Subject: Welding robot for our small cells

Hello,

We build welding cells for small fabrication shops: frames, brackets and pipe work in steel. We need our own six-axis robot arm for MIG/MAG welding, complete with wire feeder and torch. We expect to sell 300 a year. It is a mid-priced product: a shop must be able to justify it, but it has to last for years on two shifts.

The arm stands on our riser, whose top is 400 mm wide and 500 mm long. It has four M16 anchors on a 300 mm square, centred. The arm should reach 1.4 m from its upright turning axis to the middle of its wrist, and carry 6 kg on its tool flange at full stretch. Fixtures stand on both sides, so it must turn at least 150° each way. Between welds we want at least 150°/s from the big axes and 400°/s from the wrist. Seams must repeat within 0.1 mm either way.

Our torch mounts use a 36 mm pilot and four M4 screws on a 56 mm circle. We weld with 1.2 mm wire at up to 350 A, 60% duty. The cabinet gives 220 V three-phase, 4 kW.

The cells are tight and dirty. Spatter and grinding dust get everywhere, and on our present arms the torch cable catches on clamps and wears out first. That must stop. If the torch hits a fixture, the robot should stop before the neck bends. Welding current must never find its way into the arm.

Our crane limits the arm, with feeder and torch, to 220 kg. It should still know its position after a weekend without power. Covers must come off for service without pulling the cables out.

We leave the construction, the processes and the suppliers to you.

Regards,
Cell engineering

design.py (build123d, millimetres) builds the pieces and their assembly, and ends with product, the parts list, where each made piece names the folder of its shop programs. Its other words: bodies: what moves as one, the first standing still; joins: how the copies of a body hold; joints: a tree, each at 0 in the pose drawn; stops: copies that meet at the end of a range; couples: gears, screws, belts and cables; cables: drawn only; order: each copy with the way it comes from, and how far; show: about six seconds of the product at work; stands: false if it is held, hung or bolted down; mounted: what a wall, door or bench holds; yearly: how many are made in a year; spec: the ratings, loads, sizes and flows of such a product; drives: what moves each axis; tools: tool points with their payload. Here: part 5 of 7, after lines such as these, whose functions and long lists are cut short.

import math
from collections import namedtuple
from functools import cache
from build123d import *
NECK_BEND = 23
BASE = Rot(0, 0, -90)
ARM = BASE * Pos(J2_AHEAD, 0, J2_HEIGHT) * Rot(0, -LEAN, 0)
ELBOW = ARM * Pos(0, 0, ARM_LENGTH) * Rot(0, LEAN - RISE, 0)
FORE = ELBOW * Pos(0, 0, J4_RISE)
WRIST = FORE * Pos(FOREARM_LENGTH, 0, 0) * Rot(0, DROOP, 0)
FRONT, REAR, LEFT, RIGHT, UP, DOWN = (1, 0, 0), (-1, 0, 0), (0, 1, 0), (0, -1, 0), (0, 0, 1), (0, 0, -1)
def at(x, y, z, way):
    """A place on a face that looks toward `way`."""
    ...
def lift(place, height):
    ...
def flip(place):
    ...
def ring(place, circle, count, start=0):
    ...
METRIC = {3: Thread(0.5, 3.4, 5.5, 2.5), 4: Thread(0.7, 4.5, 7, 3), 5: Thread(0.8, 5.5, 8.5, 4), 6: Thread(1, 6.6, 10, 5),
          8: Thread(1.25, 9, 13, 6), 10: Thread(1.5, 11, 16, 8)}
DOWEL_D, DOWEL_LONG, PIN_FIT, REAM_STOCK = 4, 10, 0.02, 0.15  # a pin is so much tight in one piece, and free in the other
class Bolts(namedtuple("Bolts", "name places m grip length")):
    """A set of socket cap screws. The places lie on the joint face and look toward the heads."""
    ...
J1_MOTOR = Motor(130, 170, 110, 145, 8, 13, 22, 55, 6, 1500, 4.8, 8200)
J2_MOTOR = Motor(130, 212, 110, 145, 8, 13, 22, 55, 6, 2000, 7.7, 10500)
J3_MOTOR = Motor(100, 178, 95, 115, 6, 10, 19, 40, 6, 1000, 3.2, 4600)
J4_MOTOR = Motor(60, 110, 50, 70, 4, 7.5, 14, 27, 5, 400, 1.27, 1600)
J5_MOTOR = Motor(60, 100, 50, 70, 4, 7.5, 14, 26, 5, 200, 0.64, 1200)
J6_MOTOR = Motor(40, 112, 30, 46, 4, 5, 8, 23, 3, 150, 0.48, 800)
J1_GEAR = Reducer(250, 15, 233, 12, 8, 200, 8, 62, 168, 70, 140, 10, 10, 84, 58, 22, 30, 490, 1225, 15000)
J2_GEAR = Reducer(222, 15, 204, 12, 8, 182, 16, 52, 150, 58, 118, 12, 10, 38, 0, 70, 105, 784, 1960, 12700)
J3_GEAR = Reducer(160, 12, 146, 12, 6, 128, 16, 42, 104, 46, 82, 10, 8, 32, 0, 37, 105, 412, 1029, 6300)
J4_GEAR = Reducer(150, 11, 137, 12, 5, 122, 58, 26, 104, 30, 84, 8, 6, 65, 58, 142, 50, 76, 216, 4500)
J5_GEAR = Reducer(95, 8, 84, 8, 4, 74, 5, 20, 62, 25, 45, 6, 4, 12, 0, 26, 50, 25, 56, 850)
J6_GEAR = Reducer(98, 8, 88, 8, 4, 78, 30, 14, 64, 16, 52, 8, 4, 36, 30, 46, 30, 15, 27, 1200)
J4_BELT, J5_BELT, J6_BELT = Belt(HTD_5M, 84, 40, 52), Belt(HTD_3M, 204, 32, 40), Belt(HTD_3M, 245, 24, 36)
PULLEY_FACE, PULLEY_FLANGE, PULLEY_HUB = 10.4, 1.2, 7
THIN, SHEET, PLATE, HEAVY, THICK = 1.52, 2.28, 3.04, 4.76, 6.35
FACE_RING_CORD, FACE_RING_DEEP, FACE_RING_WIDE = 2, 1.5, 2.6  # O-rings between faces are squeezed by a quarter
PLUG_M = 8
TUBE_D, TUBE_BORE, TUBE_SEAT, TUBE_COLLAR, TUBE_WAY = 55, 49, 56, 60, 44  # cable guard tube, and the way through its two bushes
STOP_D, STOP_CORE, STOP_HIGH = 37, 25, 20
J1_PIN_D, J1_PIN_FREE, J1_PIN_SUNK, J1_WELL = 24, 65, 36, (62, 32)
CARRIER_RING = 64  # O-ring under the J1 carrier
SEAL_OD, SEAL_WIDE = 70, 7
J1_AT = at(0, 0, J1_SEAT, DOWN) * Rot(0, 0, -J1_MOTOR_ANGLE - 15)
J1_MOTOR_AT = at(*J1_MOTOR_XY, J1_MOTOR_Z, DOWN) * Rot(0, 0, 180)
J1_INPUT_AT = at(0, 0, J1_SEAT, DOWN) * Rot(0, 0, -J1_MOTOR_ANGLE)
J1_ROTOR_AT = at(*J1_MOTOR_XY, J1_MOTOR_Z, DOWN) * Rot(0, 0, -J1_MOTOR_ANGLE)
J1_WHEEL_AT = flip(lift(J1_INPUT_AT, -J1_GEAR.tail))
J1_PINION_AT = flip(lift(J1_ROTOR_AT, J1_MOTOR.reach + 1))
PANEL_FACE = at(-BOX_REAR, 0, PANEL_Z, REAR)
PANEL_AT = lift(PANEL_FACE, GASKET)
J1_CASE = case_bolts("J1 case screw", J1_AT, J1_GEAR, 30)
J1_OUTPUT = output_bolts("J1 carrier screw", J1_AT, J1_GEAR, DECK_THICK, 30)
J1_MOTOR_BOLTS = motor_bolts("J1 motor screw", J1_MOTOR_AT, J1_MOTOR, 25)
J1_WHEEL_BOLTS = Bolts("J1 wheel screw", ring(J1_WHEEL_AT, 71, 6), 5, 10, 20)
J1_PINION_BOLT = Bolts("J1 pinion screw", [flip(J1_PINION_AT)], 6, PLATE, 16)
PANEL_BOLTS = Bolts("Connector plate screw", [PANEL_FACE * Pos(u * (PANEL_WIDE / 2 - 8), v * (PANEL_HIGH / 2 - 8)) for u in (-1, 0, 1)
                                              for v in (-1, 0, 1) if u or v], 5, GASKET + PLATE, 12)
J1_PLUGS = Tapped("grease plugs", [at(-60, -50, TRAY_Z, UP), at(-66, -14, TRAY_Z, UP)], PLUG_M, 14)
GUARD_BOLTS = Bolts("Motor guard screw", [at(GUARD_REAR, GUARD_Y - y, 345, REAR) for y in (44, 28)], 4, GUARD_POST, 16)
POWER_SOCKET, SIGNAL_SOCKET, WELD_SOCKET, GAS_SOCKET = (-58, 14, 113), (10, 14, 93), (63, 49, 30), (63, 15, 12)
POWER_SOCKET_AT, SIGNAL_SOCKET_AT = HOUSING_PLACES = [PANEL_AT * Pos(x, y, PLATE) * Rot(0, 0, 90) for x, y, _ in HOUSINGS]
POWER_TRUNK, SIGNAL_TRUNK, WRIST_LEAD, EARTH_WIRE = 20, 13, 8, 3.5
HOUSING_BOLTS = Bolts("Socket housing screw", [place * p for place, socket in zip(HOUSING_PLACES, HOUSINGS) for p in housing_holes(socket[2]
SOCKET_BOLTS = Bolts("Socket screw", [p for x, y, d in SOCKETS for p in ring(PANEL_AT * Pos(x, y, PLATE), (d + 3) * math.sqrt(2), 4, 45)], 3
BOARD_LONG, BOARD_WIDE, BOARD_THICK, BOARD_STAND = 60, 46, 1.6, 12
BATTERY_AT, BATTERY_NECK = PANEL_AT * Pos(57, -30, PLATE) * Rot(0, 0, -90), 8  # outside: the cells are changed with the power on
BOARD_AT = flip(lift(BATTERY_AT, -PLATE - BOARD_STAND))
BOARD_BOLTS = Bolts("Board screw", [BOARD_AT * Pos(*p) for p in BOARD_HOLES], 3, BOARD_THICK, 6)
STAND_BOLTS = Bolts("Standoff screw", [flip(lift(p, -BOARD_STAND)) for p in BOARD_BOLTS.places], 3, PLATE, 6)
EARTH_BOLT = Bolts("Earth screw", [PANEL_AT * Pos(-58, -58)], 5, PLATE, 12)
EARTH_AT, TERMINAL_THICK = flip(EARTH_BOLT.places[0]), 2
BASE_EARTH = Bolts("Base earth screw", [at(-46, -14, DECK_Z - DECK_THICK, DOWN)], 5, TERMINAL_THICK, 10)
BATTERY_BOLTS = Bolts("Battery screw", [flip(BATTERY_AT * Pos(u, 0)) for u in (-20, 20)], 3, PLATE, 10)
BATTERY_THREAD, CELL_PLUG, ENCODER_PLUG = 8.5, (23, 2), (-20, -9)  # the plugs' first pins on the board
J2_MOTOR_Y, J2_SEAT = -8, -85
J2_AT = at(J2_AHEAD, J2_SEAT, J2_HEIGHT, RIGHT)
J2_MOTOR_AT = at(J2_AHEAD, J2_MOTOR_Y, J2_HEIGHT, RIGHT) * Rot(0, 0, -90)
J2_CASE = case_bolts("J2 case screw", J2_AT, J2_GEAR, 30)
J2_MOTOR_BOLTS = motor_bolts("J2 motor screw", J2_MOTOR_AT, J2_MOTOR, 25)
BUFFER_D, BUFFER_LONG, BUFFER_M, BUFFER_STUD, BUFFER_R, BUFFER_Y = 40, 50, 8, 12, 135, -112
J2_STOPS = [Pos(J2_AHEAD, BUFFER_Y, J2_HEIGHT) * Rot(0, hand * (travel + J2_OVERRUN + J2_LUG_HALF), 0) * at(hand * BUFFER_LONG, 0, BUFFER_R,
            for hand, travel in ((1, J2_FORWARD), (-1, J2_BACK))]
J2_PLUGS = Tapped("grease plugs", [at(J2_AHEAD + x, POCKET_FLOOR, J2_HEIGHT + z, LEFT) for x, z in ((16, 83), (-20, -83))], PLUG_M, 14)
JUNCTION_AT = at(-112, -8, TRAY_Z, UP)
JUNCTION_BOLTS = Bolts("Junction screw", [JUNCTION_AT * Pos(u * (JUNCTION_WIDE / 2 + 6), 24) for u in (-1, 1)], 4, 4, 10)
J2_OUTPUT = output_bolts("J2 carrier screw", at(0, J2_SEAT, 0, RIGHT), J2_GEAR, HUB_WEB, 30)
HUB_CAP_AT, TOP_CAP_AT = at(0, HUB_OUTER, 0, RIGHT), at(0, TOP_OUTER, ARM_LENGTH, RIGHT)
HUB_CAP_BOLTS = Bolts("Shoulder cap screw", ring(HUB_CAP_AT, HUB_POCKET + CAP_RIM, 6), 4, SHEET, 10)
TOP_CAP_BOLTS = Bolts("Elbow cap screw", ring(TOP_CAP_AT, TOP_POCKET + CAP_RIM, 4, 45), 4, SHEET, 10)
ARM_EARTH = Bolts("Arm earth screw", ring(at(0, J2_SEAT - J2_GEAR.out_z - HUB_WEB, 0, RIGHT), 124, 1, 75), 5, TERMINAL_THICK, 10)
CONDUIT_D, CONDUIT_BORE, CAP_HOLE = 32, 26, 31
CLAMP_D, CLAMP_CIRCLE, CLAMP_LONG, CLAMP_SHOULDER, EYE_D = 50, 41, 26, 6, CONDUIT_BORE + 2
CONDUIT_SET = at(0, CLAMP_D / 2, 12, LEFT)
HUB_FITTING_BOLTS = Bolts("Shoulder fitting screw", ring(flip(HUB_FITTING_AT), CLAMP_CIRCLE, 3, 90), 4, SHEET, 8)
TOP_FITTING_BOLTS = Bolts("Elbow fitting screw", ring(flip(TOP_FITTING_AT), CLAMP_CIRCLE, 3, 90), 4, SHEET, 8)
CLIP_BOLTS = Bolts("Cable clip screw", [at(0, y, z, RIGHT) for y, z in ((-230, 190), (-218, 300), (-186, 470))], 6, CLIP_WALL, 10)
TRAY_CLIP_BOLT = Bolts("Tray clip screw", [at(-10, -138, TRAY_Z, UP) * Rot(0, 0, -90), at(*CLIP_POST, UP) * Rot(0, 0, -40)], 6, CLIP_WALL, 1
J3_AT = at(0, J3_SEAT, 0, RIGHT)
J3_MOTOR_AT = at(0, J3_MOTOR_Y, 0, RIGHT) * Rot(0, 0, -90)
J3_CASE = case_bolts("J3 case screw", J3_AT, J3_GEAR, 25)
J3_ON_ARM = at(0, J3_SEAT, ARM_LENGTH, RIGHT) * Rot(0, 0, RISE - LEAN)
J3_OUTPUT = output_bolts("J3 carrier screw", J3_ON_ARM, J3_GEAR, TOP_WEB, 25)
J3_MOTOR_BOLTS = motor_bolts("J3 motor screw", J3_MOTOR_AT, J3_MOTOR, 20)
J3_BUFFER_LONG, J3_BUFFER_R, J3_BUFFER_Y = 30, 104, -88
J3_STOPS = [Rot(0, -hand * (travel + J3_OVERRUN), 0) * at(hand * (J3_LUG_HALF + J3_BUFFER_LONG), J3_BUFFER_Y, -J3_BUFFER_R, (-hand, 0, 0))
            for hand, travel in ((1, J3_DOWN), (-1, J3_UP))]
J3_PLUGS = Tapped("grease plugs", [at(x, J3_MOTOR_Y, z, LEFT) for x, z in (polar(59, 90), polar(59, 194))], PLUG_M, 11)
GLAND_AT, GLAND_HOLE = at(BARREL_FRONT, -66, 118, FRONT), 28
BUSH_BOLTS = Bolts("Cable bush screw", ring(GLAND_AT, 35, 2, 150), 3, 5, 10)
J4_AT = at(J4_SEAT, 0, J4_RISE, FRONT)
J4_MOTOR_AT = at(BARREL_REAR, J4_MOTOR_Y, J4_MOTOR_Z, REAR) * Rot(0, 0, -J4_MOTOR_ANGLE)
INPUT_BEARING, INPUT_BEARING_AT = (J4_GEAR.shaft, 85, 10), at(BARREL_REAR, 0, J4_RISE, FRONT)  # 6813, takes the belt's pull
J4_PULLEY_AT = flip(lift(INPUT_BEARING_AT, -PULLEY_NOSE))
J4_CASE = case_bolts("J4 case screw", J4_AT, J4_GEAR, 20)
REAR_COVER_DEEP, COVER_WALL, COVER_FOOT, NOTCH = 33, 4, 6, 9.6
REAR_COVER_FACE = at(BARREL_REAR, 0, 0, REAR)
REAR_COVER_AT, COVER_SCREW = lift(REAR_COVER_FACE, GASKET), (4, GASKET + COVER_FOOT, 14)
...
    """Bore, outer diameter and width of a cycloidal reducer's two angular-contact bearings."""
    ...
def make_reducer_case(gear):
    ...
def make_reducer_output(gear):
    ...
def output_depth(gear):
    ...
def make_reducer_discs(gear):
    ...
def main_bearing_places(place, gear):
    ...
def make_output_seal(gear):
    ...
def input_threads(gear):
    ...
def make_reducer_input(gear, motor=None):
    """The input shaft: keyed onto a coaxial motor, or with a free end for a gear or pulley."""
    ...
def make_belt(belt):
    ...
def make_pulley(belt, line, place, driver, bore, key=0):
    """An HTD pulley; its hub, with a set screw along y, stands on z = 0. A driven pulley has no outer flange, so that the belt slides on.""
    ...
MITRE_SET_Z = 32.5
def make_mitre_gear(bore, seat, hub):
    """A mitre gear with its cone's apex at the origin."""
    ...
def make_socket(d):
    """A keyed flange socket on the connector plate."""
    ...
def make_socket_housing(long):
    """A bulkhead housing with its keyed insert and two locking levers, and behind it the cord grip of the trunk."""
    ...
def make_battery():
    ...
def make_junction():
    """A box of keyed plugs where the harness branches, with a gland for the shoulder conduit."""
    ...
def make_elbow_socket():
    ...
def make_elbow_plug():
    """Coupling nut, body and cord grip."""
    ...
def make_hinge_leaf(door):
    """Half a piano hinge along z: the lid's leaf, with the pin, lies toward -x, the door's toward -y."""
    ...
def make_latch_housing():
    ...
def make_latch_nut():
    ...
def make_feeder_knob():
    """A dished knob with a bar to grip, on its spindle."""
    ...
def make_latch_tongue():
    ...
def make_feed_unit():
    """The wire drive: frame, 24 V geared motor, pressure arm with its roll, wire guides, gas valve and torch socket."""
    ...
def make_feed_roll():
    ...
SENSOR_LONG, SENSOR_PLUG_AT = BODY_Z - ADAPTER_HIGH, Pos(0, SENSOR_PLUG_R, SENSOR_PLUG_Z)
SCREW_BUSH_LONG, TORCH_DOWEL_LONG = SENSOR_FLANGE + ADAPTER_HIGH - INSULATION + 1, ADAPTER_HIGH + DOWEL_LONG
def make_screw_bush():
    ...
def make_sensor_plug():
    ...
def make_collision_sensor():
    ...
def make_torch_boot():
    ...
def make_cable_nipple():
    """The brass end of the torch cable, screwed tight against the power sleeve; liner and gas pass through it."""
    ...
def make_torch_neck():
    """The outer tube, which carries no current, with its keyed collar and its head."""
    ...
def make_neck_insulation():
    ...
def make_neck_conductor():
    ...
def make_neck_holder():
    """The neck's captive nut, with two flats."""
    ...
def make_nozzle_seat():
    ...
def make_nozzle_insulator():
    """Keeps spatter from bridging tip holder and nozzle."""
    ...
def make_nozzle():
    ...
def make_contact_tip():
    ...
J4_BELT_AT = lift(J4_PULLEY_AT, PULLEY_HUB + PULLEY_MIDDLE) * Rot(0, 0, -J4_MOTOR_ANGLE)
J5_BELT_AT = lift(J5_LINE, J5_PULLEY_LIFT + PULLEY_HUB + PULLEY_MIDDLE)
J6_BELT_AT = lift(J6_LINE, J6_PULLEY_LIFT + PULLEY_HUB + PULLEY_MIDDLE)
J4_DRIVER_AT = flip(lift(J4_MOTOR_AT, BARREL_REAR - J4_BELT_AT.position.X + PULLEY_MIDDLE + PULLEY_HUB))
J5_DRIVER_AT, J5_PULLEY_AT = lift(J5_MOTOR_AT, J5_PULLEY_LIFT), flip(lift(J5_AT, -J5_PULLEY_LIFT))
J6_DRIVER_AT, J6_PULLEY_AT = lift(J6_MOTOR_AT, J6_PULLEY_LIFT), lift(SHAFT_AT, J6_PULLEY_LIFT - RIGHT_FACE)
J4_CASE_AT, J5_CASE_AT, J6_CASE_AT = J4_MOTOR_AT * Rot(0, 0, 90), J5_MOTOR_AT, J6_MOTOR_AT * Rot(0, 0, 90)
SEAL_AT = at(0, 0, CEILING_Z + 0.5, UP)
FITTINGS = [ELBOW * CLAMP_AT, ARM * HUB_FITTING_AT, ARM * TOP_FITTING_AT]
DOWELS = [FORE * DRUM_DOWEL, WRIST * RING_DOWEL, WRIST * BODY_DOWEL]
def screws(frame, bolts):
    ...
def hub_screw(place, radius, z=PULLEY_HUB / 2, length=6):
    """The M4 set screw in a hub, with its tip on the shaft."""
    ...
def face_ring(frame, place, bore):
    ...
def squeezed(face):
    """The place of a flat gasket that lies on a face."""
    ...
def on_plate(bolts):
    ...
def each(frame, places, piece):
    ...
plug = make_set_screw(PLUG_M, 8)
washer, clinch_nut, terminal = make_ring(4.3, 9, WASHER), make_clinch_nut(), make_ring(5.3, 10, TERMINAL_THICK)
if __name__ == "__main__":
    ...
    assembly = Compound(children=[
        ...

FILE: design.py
        BASE * squeezed(PANEL_FACE) * make_connector_gasket(),  # Connector gasket-1
        BASE * PANEL_AT * make_connector_plate(),  # Connector plate-1

        *screws(BASE, PANEL_BOLTS),  # Connector plate screw
        BASE * POWER_SOCKET_AT * make_socket_housing(POWER_SOCKET[2]),  # Power socket-1
        BASE * SIGNAL_SOCKET_AT * make_socket_housing(SIGNAL_SOCKET[2]),  # Signal socket-1
        *screws(BASE, HOUSING_BOLTS),  # Socket housing screw
        BASE * PANEL_AT * Pos(*WELD_SOCKET[:2], PLATE) * make_socket(WELD_SOCKET[2]),  # Welding socket-1
        BASE * PANEL_AT * Pos(*GAS_SOCKET[:2], PLATE) * make_socket(GAS_SOCKET[2]),  # Gas coupling-1
        *screws(BASE, SOCKET_BOLTS),  # Socket screw
        *each(BASE, [lift(p, -BOARD_STAND) for p in BOARD_BOLTS.places], make_ring(3, 5.5, BOARD_STAND)),  # Standoff
        *screws(BASE, STAND_BOLTS),  # Standoff screw
        BASE * BOARD_AT * make_battery_board(),  # Battery board-1
        *screws(BASE, BOARD_BOLTS),  # Board screw
        BASE * BATTERY_AT * make_battery(),  # Encoder battery-1
        *screws(BASE, BATTERY_BOLTS),  # Battery screw
        *each(Pos(), [BASE * EARTH_AT, BASE * BASE_EARTH.places[0], ARM * ARM_EARTH.places[0]], terminal),  # Earth terminal
        BASE * lift(EARTH_AT, TERMINAL_THICK) * make_earth_nut(),  # Earth nut-1
        *screws(BASE, EARTH_BOLT),  # Earth screw
        *screws(BASE, BASE_EARTH),  # Base earth screw
        # J1
        BASE * J1_AT * make_reducer_case(J1_GEAR),  # J1 reducer case-1
        BASE * J1_AT * make_reducer_output(J1_GEAR),  # J1 reducer carrier-1
        BASE * J1_AT * make_reducer_discs(J1_GEAR),  # J1 cycloid discs-1
        *each(BASE, main_bearing_places(J1_AT, J1_GEAR), make_ring(*main_bearing(J1_GEAR))),  # J1 main bearing
        BASE * lift(J1_AT, J1_GEAR.nose - 8) * make_output_seal(J1_GEAR),  # J1 output seal-1
        BASE * lift(J1_AT, O_RING_Z) * make_o_ring(J1_GEAR),  # J1 O-ring-1
        BASE * J1_INPUT_AT * make_reducer_input(J1_GEAR),  # J1 reducer input-1
        BASE * J1_WHEEL_AT * make_j1_wheel(),  # J1 wheel-1
        *screws(BASE, J1_WHEEL_BOLTS),  # J1 wheel screw
        *screws(BASE, J1_CASE),  # J1 case screw
        *screws(BASE, J1_OUTPUT),  # J1 carrier screw
        BASE * make_turret(),  # Turret-1
        BASE * SEAL_AT * make_lip_seal(),  # Guard tube seal-1
        *each(BASE, J1_PLUGS.places, plug),  # J1 grease plug
        *each(BASE, TRAY_HOLES.places, plug),  # Tray plug
        face_ring(BASE, flip(J1_MOTOR_AT), J1_MOTOR.pilot),  # J1 motor O-ring-1
        BASE * J1_MOTOR_AT * make_motor_case(J1_MOTOR),  # J1 motor stator-1
        BASE * J1_ROTOR_AT * make_motor_rotor(J1_MOTOR),  # J1 motor rotor-1
        BASE * J1_MOTOR_AT * make_motor_brake(J1_MOTOR),  # J1 motor brake-1
        BASE * J1_MOTOR_AT * make_motor_encoder(J1_MOTOR),  # J1 motor encoder-1
        BASE * J1_PINION_AT * make_j1_pinion(),  # J1 pinion-1
        BASE * flip(J1_PINION_AT) * make_ring(6.6, 30, PLATE),  # J1 pinion washer-1
        *screws(BASE, J1_PINION_BOLT),  # J1 pinion screw
        *screws(BASE, J1_MOTOR_BOLTS),  # J1 motor screw
        BASE * make_motor_guard(),  # Motor guard-1
        *each(BASE, [lift(flip(p), THIN) for p in GUARD_BOLTS.places], clinch_nut),  # Motor guard nut
        *screws(BASE, GUARD_BOLTS),  # Motor guard screw
        BASE * JUNCTION_AT * make_junction(),  # Harness junction-1
        *screws(BASE, JUNCTION_BOLTS),  # Junction screw
        *each(BASE, TRAY_CLIP_BOLT.places, make_cable_clip()),  # Tray clip
        *screws(BASE, TRAY_CLIP_BOLT),  # Tray clip screw
        # J2
        BASE * J2_AT * make_reducer_case(J2_GEAR),  # J2 reducer case-1
        ARM * at(0, J2_SEAT, 0, RIGHT) * make_reducer_output(J2_GEAR),  # J2 reducer carrier-1
        ARM * at(0, J2_SEAT, 0, RIGHT) * make_reducer_discs(J2_GEAR),  # J2 cycloid discs-1
        *each(BASE, main_bearing_places(J2_AT, J2_GEAR), make_ring(*main_bearing(J2_GEAR))),  # J2 main bearing
        BASE * lift(J2_AT, J2_GEAR.nose - 8) * make_output_seal(J2_GEAR),  # J2 output seal-1
        BASE * lift(J2_AT, O_RING_Z) * make_o_ring(J2_GEAR),  # J2 O-ring-1
        BASE * J2_AT * Rot(0, 0, -90) * make_reducer_input(J2_GEAR, J2_MOTOR),  # J2 reducer input-1
        *screws(BASE, J2_CASE),  # J2 case screw
        BASE * J2_MOTOR_AT * make_motor_case(J2_MOTOR),  # J2 motor stator-1
        BASE * J2_MOTOR_AT * make_motor_rotor(J2_MOTOR),  # J2 motor rotor-1
        BASE * J2_MOTOR_AT * make_motor_brake(J2_MOTOR),  # J2 motor brake-1
        BASE * J2_MOTOR_AT * make_motor_encoder(J2_MOTOR),  # J2 motor encoder-1
        *screws(BASE, J2_MOTOR_BOLTS),  # J2 motor screw
        *each(BASE, J2_PLUGS.places, plug),  # J2 grease plug
        face_ring(BASE, flip(J2_MOTOR_AT), J2_MOTOR.pilot),  # J2 motor O-ring-1
        *each(BASE, J2_STOPS, make_buffer()),  # J2 stop
        ARM * make_lower_arm(),  # Lower arm-1
        *each(ARM, CLAMP_HOLES[::2], make_stopper()),  # Arm plug
        *each(ARM, CLAMP_HOLES[1::2], make_stopper(2)),  # Tie plug
        *screws(ARM, J2_OUTPUT),  # J2 carrier screw
        ARM * HUB_CAP_AT * make_shoulder_cap(),  # Shoulder cap-1
        *screws(ARM, HUB_CAP_BOLTS),  # Shoulder cap screw
        ARM * TOP_CAP_AT * make_elbow_cap(),  # Elbow cap-1
        *screws(ARM, TOP_CAP_BOLTS),  # Elbow cap screw
        *screws(ARM, HUB_FITTING_BOLTS),  # Shoulder fitting screw
        *screws(ARM, TOP_FITTING_BOLTS),  # Elbow fitting screw
        *screws(ARM, ARM_EARTH),  # Arm earth screw
        *each(ARM, CLIP_BOLTS.places, make_cable_clip()),  # Cable clip
        *screws(ARM, CLIP_BOLTS),  # Cable clip screw
        # J3
        ELBOW * J3_AT * make_reducer_case(J3_GEAR),  # J3 reducer case-1
        ARM * J3_ON_ARM * make_reducer_output(J3_GEAR),  # J3 reducer carrier-1
        ARM * J3_ON_ARM * make_reducer_discs(J3_GEAR),  # J3 cycloid discs-1
        *each(ELBOW, main_bearing_places(J3_AT, J3_GEAR), make_ring(*main_bearing(J3_GEAR))),  # J3 main bearing
        ELBOW * lift(J3_AT, J3_GEAR.nose - 8) * make_output_seal(J3_GEAR),  # J3 output seal-1
        ELBOW * lift(J3_AT, O_RING_Z) * make_o_ring(J3_GEAR),  # J3 O-ring-1
        ELBOW * J3_AT * Rot(0, 0, -90) * make_reducer_input(J3_GEAR, J3_MOTOR),  # J3 reducer input-1
        *screws(ELBOW, J3_CASE),  # J3 case screw
        *screws(ARM, J3_OUTPUT),  # J3 carrier screw
        ELBOW * make_elbow_housing(),  # Elbow housing-1
        ELBOW * J3_MOTOR_AT * make_motor_case(J3_MOTOR),  # J3 motor stator-1
        ELBOW * J3_MOTOR_AT * make_motor_rotor(J3_MOTOR),  # J3 motor rotor-1
        ELBOW * J3_MOTOR_AT * make_motor_brake(J3_MOTOR),  # J3 motor brake-1
        ELBOW * J3_MOTOR_AT * make_motor_encoder(J3_MOTOR),  # J3 motor encoder-1
        *screws(ELBOW, J3_MOTOR_BOLTS),  # J3 motor screw
        *each(ELBOW, J3_PLUGS.places, plug),  # J3 grease plug
        face_ring(ELBOW, flip(J3_MOTOR_AT), J3_MOTOR.pilot),  # J3 motor O-ring-1
        *each(ELBOW, J3_STOPS, make_buffer(J3_BUFFER_LONG)),  # J3 stop
        ELBOW * STAY_AT * make_conduit_stay(),  # Conduit stay-1
        *screws(ELBOW, STAY_BOLTS),  # Stay screw
        ELBOW * EYE_PLATE_AT * make_eye_plate(),  # Eye plate-1
        *screws(ELBOW, EYE_PLATE_BOLTS),  # Eye plate screw
        *each(Pos(), FITTINGS, make_conduit_fitting()),  # Conduit fitting
        ELBOW * lift(flip(CLAMP_AT), THICK) * make_eye_grommet(),  # Eye grommet-1
        *screws(ELBOW, CLAMP_BOLTS),  # Conduit clamp screw
        ELBOW * GLAND_AT * make_cable_bush(),  # Cable bush-1
        *screws(ELBOW, BUSH_BOLTS),  # Cable bush screw
        *each(Pos(), FITTINGS, lift(CONDUIT_SET, (CONDUIT_D - CLAMP_D) / 2 + 8) * make_set_screw(5, 8)),  # Conduit screw
        *each(ELBOW, ELBOW_SOCKETS, make_elbow_socket()),  # Elbow socket
        *screws(ELBOW, ELBOW_SOCKET_BOLTS),  # Elbow socket screw
        *each(ELBOW, ELBOW_SOCKETS, M23_PLUG_AT * make_elbow_plug()),  # Elbow plug
        # J4
        ELBOW * J4_AT * make_reducer_case(J4_GEAR),  # J4 reducer case-1
        ELBOW * J4_AT * make_reducer_output(J4_GEAR),  # J4 flexspline-1
        ELBOW * J4_AT * make_reducer_input(J4_GEAR),  # J4 wave generator-1
        *screws(ELBOW, J4_CASE),  # J4 case screw
        ELBOW * INPUT_BEARING_AT * make_bearing_ring(INPUT_BEARING, True),  # Input bearing outer ring-1
        ELBOW * INPUT_BEARING_AT * make_bearing_ring(INPUT_BEARING, False),  # Input bearing inner ring-1
        ELBOW * J4_PULLEY_AT * make_pulley(J4_BELT, J4_BELT_AT, J4_PULLEY_AT, False, J4_GEAR.shaft),  # J4 pulley-1
        hub_screw(ELBOW * J4_PULLEY_AT, J4_GEAR.shaft / 2 - SHAFT_FLAT),  # Hub screw-7
        ELBOW * J4_CASE_AT * make_motor_case(J4_MOTOR),  # J4 motor stator-1
        ELBOW * J4_MOTOR_AT * make_motor_rotor(J4_MOTOR),  # J4 motor rotor-1
        ELBOW * J4_MOTOR_AT * make_motor_brake(J4_MOTOR),  # J4 motor brake-1
        ELBOW * J4_MOTOR_AT * make_motor_encoder(J4_MOTOR),  # J4 motor encoder-1
        ELBOW * J4_MOTOR_AT * make_j4_motor_plate(),  # J4 motor plate-1
        *screws(ELBOW, J4_MOTOR_BOLTS),  # J4 motor screw
        *each(ELBOW, on_plate(J4_PLATE_BOLTS), washer),  # J4 plate washer
        *screws(ELBOW, J4_PLATE_BOLTS),  # J4 motor plate screw
        ELBOW * J4_DRIVER_AT * make_pulley(J4_BELT, J4_BELT_AT, J4_DRIVER_AT, True, J4_MOTOR.shaft, J4_MOTOR.key),  # J4 motor pulley-1
        hub_screw(ELBOW * J4_DRIVER_AT, J4_MOTOR.shaft / 2),  # Hub screw-1
        ELBOW * J4_BELT_AT * make_belt(J4_BELT),  # J4 belt-1
        ELBOW * squeezed(REAR_COVER_FACE) * make_elbow_cover_gasket(),  # Elbow cover gasket-1
        ELBOW * REAR_COVER_AT * seam_strips()[0],  # Upper seam strip-1
        ELBOW * REAR_COVER_AT * seam_strips()[1],  # Lower seam strip-1
        FORE * flip(lift(REAR_COVER_AT, REAR_COVER_DEEP - COVER_WALL)) * make_ring(*FELT_RING),  # Felt ring-1
        ELBOW * REAR_COVER_AT * make_elbow_cover(),  # Elbow cover-1
        ELBOW * REAR_COVER_AT * make_elbow_side_cover(),  # Elbow side cover-1
        *screws(ELBOW, REAR_COVER_BOLTS),  # Elbow cover screw
        *screws(ELBOW, SIDE_COVER_BOLTS),  # Elbow side cover screw
        FORE * DRUM_AT * make_j4_drum(),  # J4 drum-1
        FORE * lift(DRUM_AT, J4_OUT_X) * make_j4_sleeve(),  # J4 sleeve-1
        *screws(FORE, J4_OUTPUT),  # J4 output screw
        # wire feeder
        ELBOW * TRAY_AT * make_accessory_plate(),  # Accessory plate-1
        ELBOW * make_feeder_bracket(),  # Feeder bracket-1
        *screws(ELBOW, SHELF_BOLTS),  # Feeder bracket screw
        ELBOW * make_feeder_case(),  # Feeder case-1
        ELBOW * FEEDER_LEAD_AT * make_grommet(*LEAD_GROMMET),  # Feeder grommet-1
        *each(ELBOW, INLETS, make_grommet(*INLET_GROMMET)),  # Inlet grommet
        *each(ELBOW, [lift(flip(p), SHEET) for p in LID_BOLTS.places], clinch_nut),  # Feeder lid nut
        ELBOW * make_feed_unit(),  # Wire drive-1
        ELBOW * ROLL_AT * make_feed_roll(),  # Feed roll-1
        *screws(ELBOW, FEED_BOLTS),  # Feeder screw
        ELBOW * make_feeder_lid(),  # Feeder lid-1
        ELBOW * HINGE_AT * make_hinge_leaf(False),  # Lid leaf-1
        ELBOW * HINGE_AT * make_hinge_leaf(True),  # Door leaf-1
        ELBOW * DOOR_AT * make_feeder_door(),  # Feeder door-1
        ELBOW * lift(DOOR_AT, THIN) * make_feeder_window(),  # Feeder window-1
        ELBOW * KNOB_AT * make_latch_housing(),  # Latch housing-1
        ELBOW * lift(flip(KNOB_AT), THIN) * make_latch_nut(),  # Latch nut-1
        ELBOW * KNOB_AT * make_feeder_knob(),  # Feeder knob-1
        ELBOW * TONGUE_AT * make_latch_tongue(),  # Latch tongue-1
        *screws(ELBOW, KNOB_BOLT),  # Knob screw
        *screws(ELBOW, LID_BOLTS),  # Feeder lid screw
        # forearm and J5
        FORE * make_forearm(),  # Forearm-1
        *each(FORE, [lift(p, FORK_FLANGE) for p in FORK_PLACES], make_ring(*FORK_WASHER)),  # Forearm washer
        *screws(FORE, FORK_BOLTS),  # Forearm screw
        *each(FORE, FORK_HEX_BOLTS.heads, make_hex_bolt(FORK_HEX_BOLTS.m, FORK_HEX_BOLTS.length)),  # Forearm bolt
        *each(FORE, LEAD_HOLES, make_lead_grommet()),  # Lead grommet
        *each(FORE, ACCESS_PLUGS, make_hole_plug()),  # Hole plug
        FORE * J5_AT * make_reducer_case(J5_GEAR),  # J5 reducer case-1
        WRIST * J5_ON_WRIST * make_reducer_output(J5_GEAR),  # J5 flexspline-1
        FORE * J5_AT * make_reducer_input(J5_GEAR),  # J5 wave generator-1
        *screws(FORE, J5_CASE),  # J5 case screw
        *screws(WRIST, J5_OUTPUT),  # J5 output screw
        FORE * J5_PULLEY_AT * make_pulley(J5_BELT, J5_BELT_AT, J5_PULLEY_AT, False, J5_GEAR.shaft, 4),  # J5 pulley-1
        hub_screw(FORE * J5_PULLEY_AT, J5_GEAR.shaft / 2),  # Hub screw-2
        FORE * J5_CASE_AT * make_motor_case(J5_MOTOR),  # J5 motor stator-1
        FORE * J5_MOTOR_AT * make_motor_rotor(J5_MOTOR),  # J5 motor rotor-1
        FORE * J5_MOTOR_AT * make_motor_brake(J5_MOTOR),  # J5 motor brake-1
        FORE * J5_MOTOR_AT * make_motor_encoder(J5_MOTOR),  # J5 motor encoder-1
        FORE * J5_MOTOR_AT * make_j5_motor_plate(),  # J5 motor plate-1
        *screws(FORE, J5_MOTOR_BOLTS),  # J5 motor screw
        *each(FORE, on_plate(J5_PLATE_BOLTS), washer),  # J5 plate washer
        *screws(FORE, J5_PLATE_BOLTS),  # J5 motor plate screw
        FORE * J5_DRIVER_AT * make_pulley(J5_BELT, J5_BELT_AT, J5_DRIVER_AT, True, J5_MOTOR.shaft, J5_MOTOR.key),  # J5 motor pulley-1
        hub_screw(FORE * J5_DRIVER_AT, J5_MOTOR.shaft / 2),  # Hub screw-3
        FORE * J5_BELT_AT * make_belt(J5_BELT),  # J5 belt-1
        FORE * squeezed(LEFT_COVER_FACE) * make_left_cover_gasket(),  # Left cover gasket-1
        FORE * LEFT_COVER_AT * make_left_cover(),  # Left cover-1
        *screws(FORE, LEFT_COVER_BOLTS),  # Left cover screw
        # J6
        FORE * J6_CASE_AT * make_motor_case(J6_MOTOR),  # J6 motor stator-1

        FORE * J6_MOTOR_AT * make_motor_rotor(J6_MOTOR),  # J6 motor rotor-1
        FORE * J6_MOTOR_AT * make_motor_brake(J6_MOTOR),  # J6 motor brake-1
        FORE * J6_MOTOR_AT * make_motor_encoder(J6_MOTOR),  # J6 motor encoder-1
        FORE * J6_MOTOR_AT * make_j6_motor_plate(),  # J6 motor plate-1
        *screws(FORE, J6_MOTOR_BOLTS),  # J6 motor screw
        *each(FORE, on_plate(J6_PLATE_BOLTS), washer),  # J6 plate washer
        *screws(FORE, J6_PLATE_BOLTS),  # J6 motor plate screw
        FORE * J6_DRIVER_AT * make_pulley(J6_BELT, J6_BELT_AT, J6_DRIVER_AT, True, J6_MOTOR.shaft, J6_MOTOR.key),  # J6 motor pulley-1
        hub_screw(FORE * J6_DRIVER_AT, J6_MOTOR.shaft / 2),  # Hub screw-4
        FORE * J6_BELT_AT * make_belt(J6_BELT),  # J6 belt-1
        FORE * squeezed(RIGHT_COVER_FACE) * make_right_cover_gasket(),  # Right cover gasket-1
        FORE * RIGHT_COVER_AT * make_right_cover(),  # Right cover-1
        *screws(FORE, RIGHT_COVER_BOLTS),  # Right cover screw
        FORE * CARRIER_AT * make_bearing_carrier(),  # Bearing carrier-1
        *screws(FORE, CARRIER_BOLTS),  # Bearing carrier screw
        WRIST * lift(CARTRIDGE_AT, SUPPORT_Z) * make_bearing_ring(SUPPORT_BEARING, True),  # Support bearing outer ring-1
        WRIST * lift(CARTRIDGE_AT, SUPPORT_Z) * make_bearing_ring(SUPPORT_BEARING, False),  # Support bearing inner ring-1
        WRIST * make_wrist_housing(),  # Wrist housing-1
        WRIST * CARTRIDGE_AT * make_cartridge(),  # Cartridge-1
        WRIST * lift(CARTRIDGE_AT, CARTRIDGE_GROOVE[1] + CARTRIDGE_GROOVE[2] / 2) * make_face_ring(CARTRIDGE_GROOVE[0]),  # Cartridge O-ring-1
        WRIST * lift(CARTRIDGE_AT, SHAFT_SEAL_Z) * make_lip_seal(SHAFT_D, *SHAFT_SEAL),  # J6 shaft seal-1
        *screws(WRIST, CARTRIDGE_BOLTS),  # Cartridge screw
        *each(WRIST, [lift(CARTRIDGE_AT, z) for z in SHAFT_BEARING_Z], make_bearing_ring(SHAFT_BEARING, True)),  # Shaft bearing outer ring
        *each(WRIST, [lift(CARTRIDGE_AT, z) for z in SHAFT_BEARING_Z], make_bearing_ring(SHAFT_BEARING, False)),  # Shaft bearing inner ring
        WRIST * SHAFT_AT * make_j6_shaft(),  # J6 shaft-1
        WRIST * J6_PULLEY_AT * make_pulley(J6_BELT, FORE * J6_BELT_AT, WRIST * J6_PULLEY_AT, False, SHAFT_END_D),  # J6 pulley-1
        hub_screw(WRIST * J6_PULLEY_AT, SHAFT_END_D / 2 - SHAFT_FLAT),  # Hub screw-5
        WRIST * lift(SHAFT_AT, MITRE_BACK) * make_ring(SHAFT_D + 0.1, 15.5, 1),  # Backlash shim-1
        WRIST * SHAFT_AT * make_mitre_gear(SHAFT_D, SHAFT_D, 26),  # Mitre pinion-1
        hub_screw(WRIST * SHAFT_AT, SHAFT_D / 2 - SHAFT_FLAT, MITRE_SET_Z),  # Hub screw-6
        WRIST * MITRE_AT * make_mitre_gear(J6_GEAR.bore, J6_GEAR.shaft, 44),  # Mitre wheel-1
        hub_screw(WRIST * MITRE_AT, J6_GEAR.shaft / 2 - SHAFT_FLAT, MITRE_SET_Z, 4),  # Mitre wheel screw-1
        WRIST * J6_AT * make_reducer_case(J6_GEAR),  # J6 reducer case-1
        WRIST * J6_AT * make_reducer_output(J6_GEAR),  # J6 flexspline-1
        WRIST * lift(MITRE_AT, J6_SEAT) * make_reducer_input(J6_GEAR),  # J6 wave generator-1
        WRIST * J6_AT * make_wrist_ring(),  # Wrist ring-1
        *screws(WRIST, J6_CASE),  # J6 case screw
        WRIST * GUIDE_AT * make_cable_guide(),  # Cable guide-1
        *screws(WRIST, GUIDE_BOLTS),  # Cable guide screw
        *screws(WRIST, GUIDE_WALL_BOLTS),  # Guide wall screw
        *each(WRIST * GUIDE_AT, J6_PLUGS.places, make_set_screw(J6_PLUGS.m, 6)),  # J6 grease plug
        WRIST * GUIDE_AT * make_guide_tube(),  # Guide tube-1
        WRIST * lift(J6_AT, J6_OUT) * make_lip_seal(GUIDE_TUBE_D, *GUIDE_SEAL),  # Guide tube seal-1
        WRIST * J6_AT * make_tool_flange(),  # Tool flange-1
        *screws(WRIST, J6_OUTPUT),  # J6 output screw
        # torch
        WRIST * TOOL_AT * make_insulating_flange(),  # Insulating flange-1
        WRIST * TOOL_AT * make_torch_adapter(),  # Torch adapter-1
        WRIST * lift(FLANGE_DOWEL, -DOWEL_LONG / 2) * make_pin(DOWEL_D, TORCH_DOWEL_LONG),  # Insulating dowel-1
        WRIST * TOOL_AT * GRIP_AT * make_cable_grip(),  # Cable grip-1
        WRIST * TOOL_AT * lift(GRIP_SCREW_AT, (GRIP_D - 0.1 - ADAPTER_D) / 2 + GRIP_SCREW[1]) * make_set_screw(*GRIP_SCREW),  # Cable grip screw-1
        WRIST * SENSOR_AT * make_collision_sensor(),  # Collision sensor-1
        WRIST * SENSOR_AT * SENSOR_PLUG_AT * make_sensor_plug(),  # Sensor plug-1
        *each(WRIST, [lift(head, -SCREW_BUSH_HEAD[1]) for head in TORCH_BOLTS.heads], make_screw_bush()),  # Screw bush
        *screws(WRIST, TORCH_BOLTS),  # Torch screw
        WRIST * SENSOR_AT * make_torch_boot(),  # Torch boot-1
        WRIST * BODY_AT * make_torch_body(),  # Torch body-1
        *screws(WRIST, BODY_BOLTS),  # Torch body screw
        *each(Pos(), [lift(p, -DOWEL_LONG / 2) for p in DOWELS], make_pin()),  # Dowel
        WRIST * BODY_AT * KEY_AT * make_pin(KEY_D, KEY_LONG),  # Neck key-1
        WRIST * BODY_AT * make_torch_insulator(),  # Torch insulator-1
        WRIST * BODY_AT * make_power_sleeve(),  # Power sleeve-1
        *each(WRIST * BODY_AT, [lift(tip, KEY_SCREW[1]) for tip in KEY_SCREWS], make_set_screw(*KEY_SCREW)),  # Key screw
        WRIST * BODY_AT * make_cable_nipple(),  # Cable nipple-1
        WRIST * lift(BODY_AT, NIPPLE_FLOOR - NIPPLE_RING_GAP / 2) * make_face_ring(*NIPPLE_RING),  # Nipple O-ring-1
        WRIST * lift(BODY_AT, GAS_RING_Z) * make_face_ring(*GAS_RING),  # Gas O-ring-1
        WRIST * BODY_AT * make_neck_holder(),  # Neck holder-1
        WRIST * BODY_AT * make_torch_neck(),  # Torch neck-1
        WRIST * BODY_AT * make_neck_insulation(),  # Neck insulation-1
        WRIST * BODY_AT * make_neck_conductor(),  # Neck conductor-1
        WRIST * lift(HEAD_AT, HEAD_LONG) * make_ring(NECK_LAYERS[0], NOZZLE_D - 2, NOZZLE_SEAT_Z - HEAD_LONG),  # Neck collar-1
        WRIST * lift(HEAD_AT, NOZZLE_SEAT_Z) * make_nozzle_seat(),  # Nozzle seat-1
        WRIST * HEAD_AT * make_tip_holder(),  # Tip holder-1
        WRIST * NOZZLE_AT * make_nozzle_insulator(),  # Nozzle insulator-1
        WRIST * TIP_AT * make_contact_tip(),  # Contact tip-1
        WRIST * NOZZLE_AT * make_nozzle(),  # Nozzle-1
    ])


# ================================================================ product
def point(place, x=0, y=0, z=0):
    return [round(v, 3) for v in (place * Pos(x, y, z)).position]


def way(place, direction=UP):
    return [round(v, 5) for v in (place * Pos(*direction)).position - place.position]


SCREW_SETS = [bolts for bolts in list(globals().values()) if isinstance(bolts, Bolts)]
MOTORS = {"J1": J1_MOTOR, "J2": J2_MOTOR, "J3": J3_MOTOR, "J4": J4_MOTOR, "J5": J5_MOTOR, "J6": J6_MOTOR}
GEARS = {"J1": J1_GEAR, "J2": J2_GEAR, "J3": J3_GEAR, "J4": J4_GEAR, "J5": J5_GEAR, "J6": J6_GEAR}
CYCLOIDAL = [joint for joint in GEARS if cycloidal(GEARS[joint])]
BELTS = {"J4": J4_BELT, "J5": J5_BELT, "J6": J6_BELT}
COUNTS = {bolts.name: len(bolts.places) for bolts in SCREW_SETS} | {
    f"{joint} plate washer": len(spots) for joint, spots in (("J4", J4_PLATE_SPOTS), ("J5", J5_PLATE_SPOTS), ("J6", J6_PLATE_SPOTS))} | {
    f"{joint} {part}": 2 for joint in CYCLOIDAL for part in ("main bearing", "grease plug")} | {
    "Standoff": 4, "Feeder lid nut": 4, "Screw bush": 4, "Arm plug": 4, "Tie plug": 4, "Hole plug": 4, "Forearm washer": 4,
    "Elbow socket": 3, "Elbow plug": 3, "Earth terminal": 3, "Dowel": len(DOWELS), "Cable clip": len(CLIP_BOLTS.places),
    "Deck plug": len(DECK_HOLES.places), "Tray plug": len(TRAY_HOLES.places)} | dict.fromkeys(
    ("Conduit fitting", "Conduit screw"), len(FITTINGS)) | dict.fromkeys(
    ("J2 stop", "J3 stop", "Lead grommet", "Shaft bearing outer ring", "Shaft bearing inner ring", "Motor guard nut",
     "Tray clip", "Inlet grommet", "Tube bush", "J6 grease plug", "Key screw"), 2)
ORANGE, BLACK, GREY = "#f4600c paint", "#1b1b1c paint", "#77797b paint"


def copies(*names):
    """All copies of the pieces named; a name with a number is that one copy."""
    return [copy for name in names for copy in ([name] if name.rpartition("-")[2].isdigit() else [f"{name}-{k + 1}"
            for k in range(COUNTS.get(name, 1))])]


def made(material, finish):
    return {"material": material, "finish": finish}


def bought(name, material, finish, grams, **more):
    return {"bought": name, "material": material, "finish": finish, "grams": round(grams, 1), **more}


def threads(places, m, depth, male=False):
    return [{"male": male, "d": m, "pitch": METRIC[m].pitch, "from": point(p), "to": point(p, z=-depth)} for p in places]


def hub_thread(outer, bore, z=PULLEY_HUB / 2):
    return threads([at(0, outer / 2, z, LEFT)], 4, (outer - bore) / 2)


def fine_thread(size, male, start, end, place=Pos()):
    return [{"male": male, "d": size[0], "pitch": size[1], "from": point(place, z=start), "to": point(place, z=end)}]


def o_ring(bore, cord):
    return {"bought": f"ORING {bore}x{cord}", "material": "rubber NBR", "finish": "black rubber"}


def motor_pieces(joint, motor):
    top = {130: 3500, 100: 4000}.get(motor.frame, 5000)  # rpm; the joints' speeds take the motors above their rated speed
    name = (f"AC servo motor, {motor.frame} frame, 220 V {motor.watts} W, {motor.newton_metres} N m, top speed {top} rpm, "
            "with 24 V brake and absolute encoder")
    first = motor == J1_MOTOR
    return {f"{joint} motor stator": bought(name, "aluminium", "#19191a paint", 0.69 * motor.grams),
            f"{joint} motor rotor": bought(name, "steel", "bright steel", 0.24 * motor.grams,
                                           threads=threads([Pos(0, 0, motor.reach)] * first, J1_PINION_BOLT.m, 16)),
            f"{joint} motor brake": bought(name, "steel", "zinc steel", 0.06 * motor.grams),
            f"{joint} motor encoder": bought(name, "PC", "green plastic", 0.008 * motor.grams)}


def reducer_pieces(joint, gear):
    kind = "two-stage cycloidal" if cycloidal(gear) else "strain wave"
    name = f"{kind} reducer unit with output bearing, {gear.od} flange, {gear.ratio} to 1, {gear.rated} N m" + f", bore {gear.bore}" * bool(gear.bore)
    output = threads(ring(Pos(0, 0, gear.out_z), gear.out_circle, gear.out_count), gear.out_m, output_depth(gear))
    bolts = input_threads(gear)
    share = 0.08 + gear.shaft / 300 * (not cycloidal(gear))
    shaft = bought(name, "alloy steel", "bright steel", share * gear.grams,
                   threads=threads(bolts.places, bolts.m, bolts.length - bolts.grip + 2) if bolts else [])
    if not cycloidal(gear):
        return {f"{joint} reducer case": bought(name, "alloy steel", "grey steel", 0.74 * (1 - share) * gear.grams), f"{joint} wave generator": shaft,
                f"{joint} flexspline": bought(name, "alloy steel", "bright steel", 0.26 * (1 - share) * gear.grams, threads=output)}
    return {f"{joint} reducer case": bought(name, "alloy steel", "blackened steel", 0.3 * gear.grams), f"{joint} reducer input": shaft,
            f"{joint} reducer carrier": bought(name, "alloy steel", "grey steel", 0.36 * gear.grams, threads=output),
            f"{joint} cycloid discs": bought(name, "bearing steel", "bright steel", 0.2 * gear.grams),
            f"{joint} main bearing": bought(name, "bearing steel", "ground steel", 0.028 * gear.grams),
            f"{joint} output seal": bought(name, "rubber NBR", "black rubber", 0.004 * gear.grams),
            f"{joint} O-ring": o_ring(gear.body - 4, O_RING_CORD), f"{joint} motor O-ring": o_ring(MOTORS[joint].pilot, FACE_RING_CORD),
            f"{joint} grease plug": SCREW_PLUG}


def belt_pieces(joint, belt, driver_bore, driven_bore):
    pitch = belt.profile.pitch

    def pulley(teeth, bore, flanges):
        return bought(f"timing pulley HTD {pitch}M, {teeth} teeth, 9 mm belt, {flanges}, bore {bore}", "aluminium 6061", "aluminium",
                      0.0028 * (teeth * pitch) ** 2 - 0.02 * bore ** 2 + 6, threads=hub_thread(bore + 13, bore))

    return {f"{joint} belt": bought(f"timing belt HTD {pitch}M, 9 wide, endless, {belt.teeth * pitch} long", "rubber", "black rubber",
                                    0.007 * belt.teeth * pitch ** 2, flexible=True),
            f"{joint} motor pulley": pulley(belt.driver, driver_bore, "two flanges"), f"{joint} pulley": pulley(belt.driven, driven_bore, "one flange")}


MADE = {
    "Base": made("ductile iron", BLACK), "Turret": made("ductile iron", ORANGE), "Lower arm": made("ductile iron", ORANGE),
    **{name: made("aluminium A356", ORANGE) for name in ("Elbow housing", "Forearm", "Wrist housing", "Left cover", "Right cover", "Elbow cover",
                                                        "Elbow side cover")},
    "Guard tube": made("steel C45", "bright steel"),
    "J1 wheel": made("case-hardening steel 16MnCr5", "grey steel"), "J1 pinion": made("case-hardening steel 16MnCr5", "grey steel"),
    "J4 drum": made("aluminium 6061-T6", ORANGE), "Wrist ring": made("aluminium 6061-T6", ORANGE),
    **{name: made("aluminium 6061-T6", "aluminium")
       for name in ("J4 sleeve", "Bearing carrier", "Cartridge", "Torch adapter", "Conduit fitting", "Cable guide", "Guide tube")},
    "Cable bush": made("acetal (POM)", "white plastic"),
    "J6 shaft": made("alloy steel 42CrMo4", "bright steel"), "Tool flange": made("alloy steel 42CrMo4", "blackened steel"),
    "Torch body": made("aluminium 6061-T6", BLACK) | {"threads": fine_thread(NUT_THREAD, False, BODY_LONG, NUT_END)},
    "Torch insulator": made("phenolic laminate", "brown plastic"),
    "Power sleeve": made("brass C360", "brass") | {"threads": fine_thread(NIPPLE_THREAD, False, POWER_SLEEVE_Z, NIPPLE_END)},
    "Tip holder": made("brass C360", "brass") | {"threads": fine_thread(HOLDER_THREAD, True, CONDUCTOR_END - THREAD_LONG, CONDUCTOR_END - RUN_OUT)},
    **{name: made("mild steel S235", BLACK) for name in ("Connector plate", "Shoulder cap", "Elbow cap", "Accessory plate")},
    "Feeder bracket": made("structural steel S355", "zinc steel"),
    **{name: made("mild steel S235", "zinc steel") for name in ("J4 motor plate", "J5 motor plate", "J6 motor plate", "J1 stop core", "Eye plate")},
    "Conduit stay": made("mild steel S235", ORANGE), "Motor guard": made("steel DC01", BLACK),
    "Feeder case": made("steel DC01", "#2e3032 paint"), "Feeder window": made("acrylic", "clear"),
    **dict.fromkeys(("Feeder lid", "Feeder door"), made("steel DC01", GREY)),
    "Battery board": made("FR4", "green plastic"), "Bottom plate": made("steel DC01", "zinc steel"),
    **{f"{name} gasket": made("rubber NBR", "black rubber") for name in ("Bottom", "Connector", "Left cover", "Right cover", "Elbow cover")},
    "Insulating flange": made("phenolic laminate", "black plastic"), "Cable grip": made("acetal (POM)", "white plastic"),
}
M23_POLES = "coded, 3 poles and earth 630 V 20 A, 8 screened poles 150 V 5 A"
SCREW_PLUG = {"bought": f"ISO4026 M{PLUG_M}x8"}
NECK = f"insulated MIG swan neck for robots, {NECK_BEND} degrees, air-cooled, 350 A at 60% duty, with keyed collar and nut M24 x 1"
NOZZLE = "MIG gas nozzle with its spatter guard, conical, 15 mm mouth, M22 x 1"
HINGE = f"piano hinge {HINGE_WIDE} x {HINGE_THICK}, undrilled, cut to {HINGE_LONG}"
LATCH = f"quarter-turn latch with knob, sprung detent at both ends, for a {LATCH_D} mm hole"
INPUT_RACE = "shielded ball bearing 6813, bore 65, outside 85, 10 wide"
SENSOR = "torch collision sensor with boot, trips at 30 N, normally closed contact 24 V"
WIRE_DRIVE = "insulated wire feed unit with geared motor 24 V 80 W and gas solenoid valve 24 V, for 1.2 mm wire, 20 m/min"
MITRE = f"spiral mitre gear, module {MITRE_MODULE}, {MITRE_TEETH} teeth, hardened and ground, bore "
BOUGHT = {
    **{bolts.name: {"bought": f"ISO4762 M{bolts.m}x{bolts.length}", "finish": "blackened steel"} for bolts in SCREW_SETS},
    **{name: entry for joint in MOTORS for name, entry in (motor_pieces(joint, MOTORS[joint]) | reducer_pieces(joint, GEARS[joint])).items()},
    **belt_pieces("J4", J4_BELT, J4_MOTOR.shaft, J4_GEAR.shaft), **belt_pieces("J5", J5_BELT, J5_MOTOR.shaft, J5_GEAR.shaft),
    **belt_pieces("J6", J6_BELT, J6_MOTOR.shaft, SHAFT_END_D),
    "J1 carrier O-ring": o_ring(CARRIER_RING + 1, FACE_RING_CORD), "Deck plug": SCREW_PLUG, "Tray plug": SCREW_PLUG,
    "J1 stop": bought(f"polyurethane sleeve {STOP_D} x {STOP_HIGH} for a {J1_PIN_D} mm pin", "rubber PU", "black rubber", 15),
    "J2 stop": bought(f"polyurethane stop buffer {BUFFER_D} x {BUFFER_LONG} with stud M{BUFFER_M} x {BUFFER_STUD}, 250 J in 25 mm", "rubber PU",
                      "black rubber", 95, threads=threads([Pos()], BUFFER_M, BUFFER_STUD, male=True)),
    "J3 stop": bought(f"polyurethane stop buffer {BUFFER_D} x {J3_BUFFER_LONG} with stud M{BUFFER_M} x {BUFFER_STUD}, 150 J in 15 mm", "rubber PU",
                      "#f4600c plastic", 65, threads=threads([Pos()], BUFFER_M, BUFFER_STUD, male=True)),
    **{f"{joint} plate washer": {"bought": "ISO7089 M4"} for joint in BELTS},
    "Earth nut": {"bought": "ISO4032 M5"}, "Motor guard nut": {"bought": "CLINCH M4"}, "Feeder lid nut": {"bought": "CLINCH M4"},
    **dict.fromkeys(("Cable clip", "Tray clip"), bought("cushioned P-clip for a 16 mm cable, 15 wide, M6", "steel", "zinc steel", 12)),
    "Power socket": bought("bulkhead socket size 16B with levers and cord grip, keyed, 40 poles and earth, 500 V 16 A", "aluminium", "grey steel", 260),
    "Signal socket": bought("bulkhead socket size 10B with levers and cord grip, keyed, 42 poles and earth, 250 V 10 A", "aluminium", "grey steel", 200),
    "Welding socket": bought("coaxial welding cable socket, 350 A, insulated, with gas nipple", "brass", "black plastic", 130),
    "Gas coupling": bought("flange quick coupling for 6 mm gas hose", "brass", "brass", 30),
    "Earth terminal": bought("ring terminal M5 for 4 mm2 earth wire, with toothed washer", "brass", "brass", 1),
    "Standoff": bought(f"tapped spacer M3 x {BOARD_STAND}", "brass", "brass", 1.8, threads=threads([Pos(0, 0, BOARD_STAND)], 3, BOARD_STAND)),
    "Encoder battery": bought("battery box with lid, two primary cells ER14505, 3.6 V, and plug", "ABS", "blue plastic", 55,
                              threads=threads(BATTERY_BOLTS.seen_from(BATTERY_AT).places, 3, BATTERY_THREAD)),
    "Harness junction": bought("junction box of keyed plugs with cord grips and a conduit gland, 500 V 32 A", "PA6-GF30", "black plastic", 380),
    "Elbow socket": bought(f"M23 hybrid angle socket, flange {M23_FLANGE}, {M23_POLES}", "zinc", "nickel", 75,
                           threads=fine_thread(M23, True, 0, -M23_MATED - 2, M23_MOUTH)),
    "Elbow plug": bought(f"M23 hybrid plug with cord grip, {M23_POLES}", "zinc", "nickel", 110, threads=fine_thread(M23, False, 0, M23_MATED)),
    **dict.fromkeys(("Upper seam strip", "Lower seam strip"),
                    bought(f"self-adhesive sponge strip {COVER_WALL} x {SEAM_STRIP}", "EPDM foam", "black rubber", 0.1, flexible=True)),
    "Felt ring": bought("felt sealing ring {} x {} x {}".format(*FELT_RING), "felt", "grey plastic", 2),
    "Forearm washer": bought("hardened washer {} x {} x {}".format(*FORK_WASHER), "steel", "blackened steel", 4.7),
    "Forearm bolt": {"bought": f"ISO4017 M{FORK_HEX_BOLTS.m}x{FORK_HEX_BOLTS.length}", "finish": "blackened steel"},
    "Arm plug": bought(f"rubber stopper for a {CLAMP_HOLE} mm hole", "rubber EPDM", "black rubber", 0.3),
    "Tie plug": bought(f"rubber stopper for a {CLAMP_HOLE} mm hole, pierced", "rubber EPDM", "black rubber", 0.3),
    "Lead grommet": bought(f"slit sleeve grommet for a {LEAD_HOLE} mm hole and an {WRIST_LEAD} mm lead", "rubber EPDM", "black rubber", 2.5),
    "Guard tube seal": bought(f"rotary shaft seal {TUBE_D} x {SEAL_OD} x {SEAL_WIDE}, type A, nbr", "rubber NBR", "black rubber", 19),
    "Guide tube seal": bought("rotary shaft seal 28 x 37 x 4, type G, nbr", "rubber NBR", "black rubber", 3),
    "Tube bush": bought(f"flared sleeve grommet for a {TUBE_BORE} mm bore", "rubber PU", "black rubber", 8),
    "J1 pinion washer": bought("shaft end washer 6.6 x 30 x 3", "steel", "blackened steel", 16),
    "Feeder grommet": bought("rubber grommet for a 12 mm hole", "rubber EPDM", "black rubber", 1.5),
    "Inlet grommet": bought("rubber grommet for a 22 mm hole", "rubber EPDM", "black rubber", 3),
    "Eye grommet": bought(f"rubber sleeve grommet for a {EYE_D} mm hole", "rubber EPDM", "black rubber", 1.3),
    "Hole plug": bought(f"rubber plug for a {ACCESS_D} mm hole", "rubber EPDM", "black rubber", 3),
    "Hub screw": {"bought": "ISO4026 M4x6"}, "Mitre wheel screw": {"bought": "ISO4026 M4x4"},
    "Conduit screw": {"bought": "ISO4026 M5x8"}, "J6 grease plug": {"bought": "ISO4026 M6x6"},
    "Dowel": {"bought": f"ISO2338 {DOWEL_D}x{DOWEL_LONG}"}, "Neck key": {"bought": f"ISO2338 {KEY_D}x{KEY_LONG}"},
    "Input bearing outer ring": bought(INPUT_RACE, "bearing steel", "ground steel", 70),
    "Input bearing inner ring": bought(INPUT_RACE, "bearing steel", "ground steel", 55),
    "Lid leaf": bought(HINGE, "steel", GREY, 26), "Door leaf": bought(HINGE, "steel", GREY, 21),
    "Latch housing": bought(LATCH, "zinc", "chrome", 22, threads=fine_thread((LATCH_D, 1), True, 0.2 - LATCH_DEEP, 0)),
    "Feeder knob": bought(LATCH, "zinc", "chrome", 48, threads=threads([lift(flip(Pos()), LATCH_DEEP + TONGUE_THICK - 0.3)], KNOB_BOLT.m, 9.7)),
    "Latch nut": bought(f"thin nut M{LATCH_D} x 1, 22 across flats", "steel", "zinc steel", 4, threads=fine_thread((LATCH_D, 1), False, 0, 4)),

    "Latch tongue": bought(f"straight latch cam, reach {TONGUE_REACH}, {SPINDLE_SQUARE} mm square", "steel", "zinc steel", 19),
    "Support bearing outer ring": bought("sealed ball bearing 6808, bore 40, outside 52, 7 wide", "bearing steel", "ground steel", 18),
    "Support bearing inner ring": bought("sealed ball bearing 6808, bore 40, outside 52, 7 wide", "bearing steel", "ground steel", 15),
    "Shaft bearing outer ring": bought("sealed ball bearing 6901, bore 12, outside 24, 6 wide", "bearing steel", "ground steel", 7),
    "Shaft bearing inner ring": bought("sealed ball bearing 6901, bore 12, outside 24, 6 wide", "bearing steel", "ground steel", 3.5),
    "J6 shaft seal": bought("rotary shaft seal {} x {} x {}, type A, fkm".format(SHAFT_D, *SHAFT_SEAL), "rubber FKM", "black rubber", 3),
    "Cartridge O-ring": o_ring(round(CARTRIDGE_GROOVE[0]), FACE_RING_CORD),
    "Backlash shim": bought("shim ring 12 x 15.5 x 1", "steel", "bright steel", 0.6),
    "Mitre pinion": bought(MITRE + str(SHAFT_D), "alloy steel", "grey steel", 105, threads=hub_thread(26, SHAFT_D, MITRE_SET_Z)),
    "Mitre wheel": bought(MITRE + str(J6_GEAR.shaft), "alloy steel", "grey steel", 95, threads=hub_thread(44, J6_GEAR.shaft, MITRE_SET_Z)),
    "Wire drive": bought(WIRE_DRIVE, "aluminium", "grey steel", 2300, threads=threads(FEED_BOLTS.places, FEED_BOLTS.m, 11)),
    "Feed roll": bought(WIRE_DRIVE, "tool steel", "bright steel", 170),
    "Collision sensor": bought(SENSOR, "aluminium", "black plastic", 520,
                               threads=threads(BODY_BOLTS.seen_from(SENSOR_AT).places, BODY_BOLTS.m, SENSOR_FLANGE)),
    "Torch boot": bought(SENSOR, "rubber CR", "black rubber", 80), "Gas O-ring": o_ring(*GAS_RING) | {"material": "rubber FKM"},
    "Sensor plug": bought("keyed two-pole plug with latch, 24 V", "PA66", "white plastic", 0.4),
    "Screw bush": bought(f"flanged insulating bush for M{TORCH_BOLTS.m}, {SCREW_BUSH_D} x {SCREW_BUSH_LONG}", "PA6-GF30", "black plastic", 0.6),
    "Insulating dowel": bought(f"glass-fibre dowel {DOWEL_D} x {TORCH_DOWEL_LONG}", "FR4", "green plastic", 0.8),
    "Key screw": bought("insulating set screw M{} x {}".format(*KEY_SCREW), "PA6-GF30", "white plastic", 0.3,
                        threads=threads([Pos()], *KEY_SCREW, male=True)),
    "Cable grip screw": {"bought": "ISO4026 M{}x{}".format(*GRIP_SCREW)}, "Nipple O-ring": o_ring(*NIPPLE_RING) | {"material": "rubber FKM"},
    "Cable nipple": bought(f"end nipple of the torch cable, M16 x 1, {NIPPLE_FLATS} across flats, 350 A", "brass", "brass", 36,
                           threads=fine_thread(NIPPLE_THREAD, True, POWER_SLEEVE_Z + NIPPLE_LONG, POWER_SLEEVE_Z)),
    "Torch neck": bought(NECK, "stainless steel", "chrome", 140), "Neck insulation": bought(NECK, "glass-silicone laminate", "white plastic", 28),
    "Neck collar": bought(NECK, "glass-silicone laminate", "black plastic", 1.2),
    "Neck conductor": bought(NECK, "copper", "copper", 265,
                             threads=fine_thread(HOLDER_THREAD, False, CONDUCTOR_END - RUN_OUT, CONDUCTOR_END - THREAD_LONG - 2, HEAD)),
    "Neck holder": bought(NECK, "brass", "nickel", 68, threads=fine_thread(NUT_THREAD, True, COLLAR_Z[1], BODY_LONG + 0.5)),
    "Nozzle seat": bought(NECK, "brass", "brass", 31,
                          threads=fine_thread(NOZZLE_THREAD, True, NOZZLE_Z + THREAD_LONG - NOZZLE_SEAT_Z, NOZZLE_Z - NOZZLE_SEAT_Z - 2)),
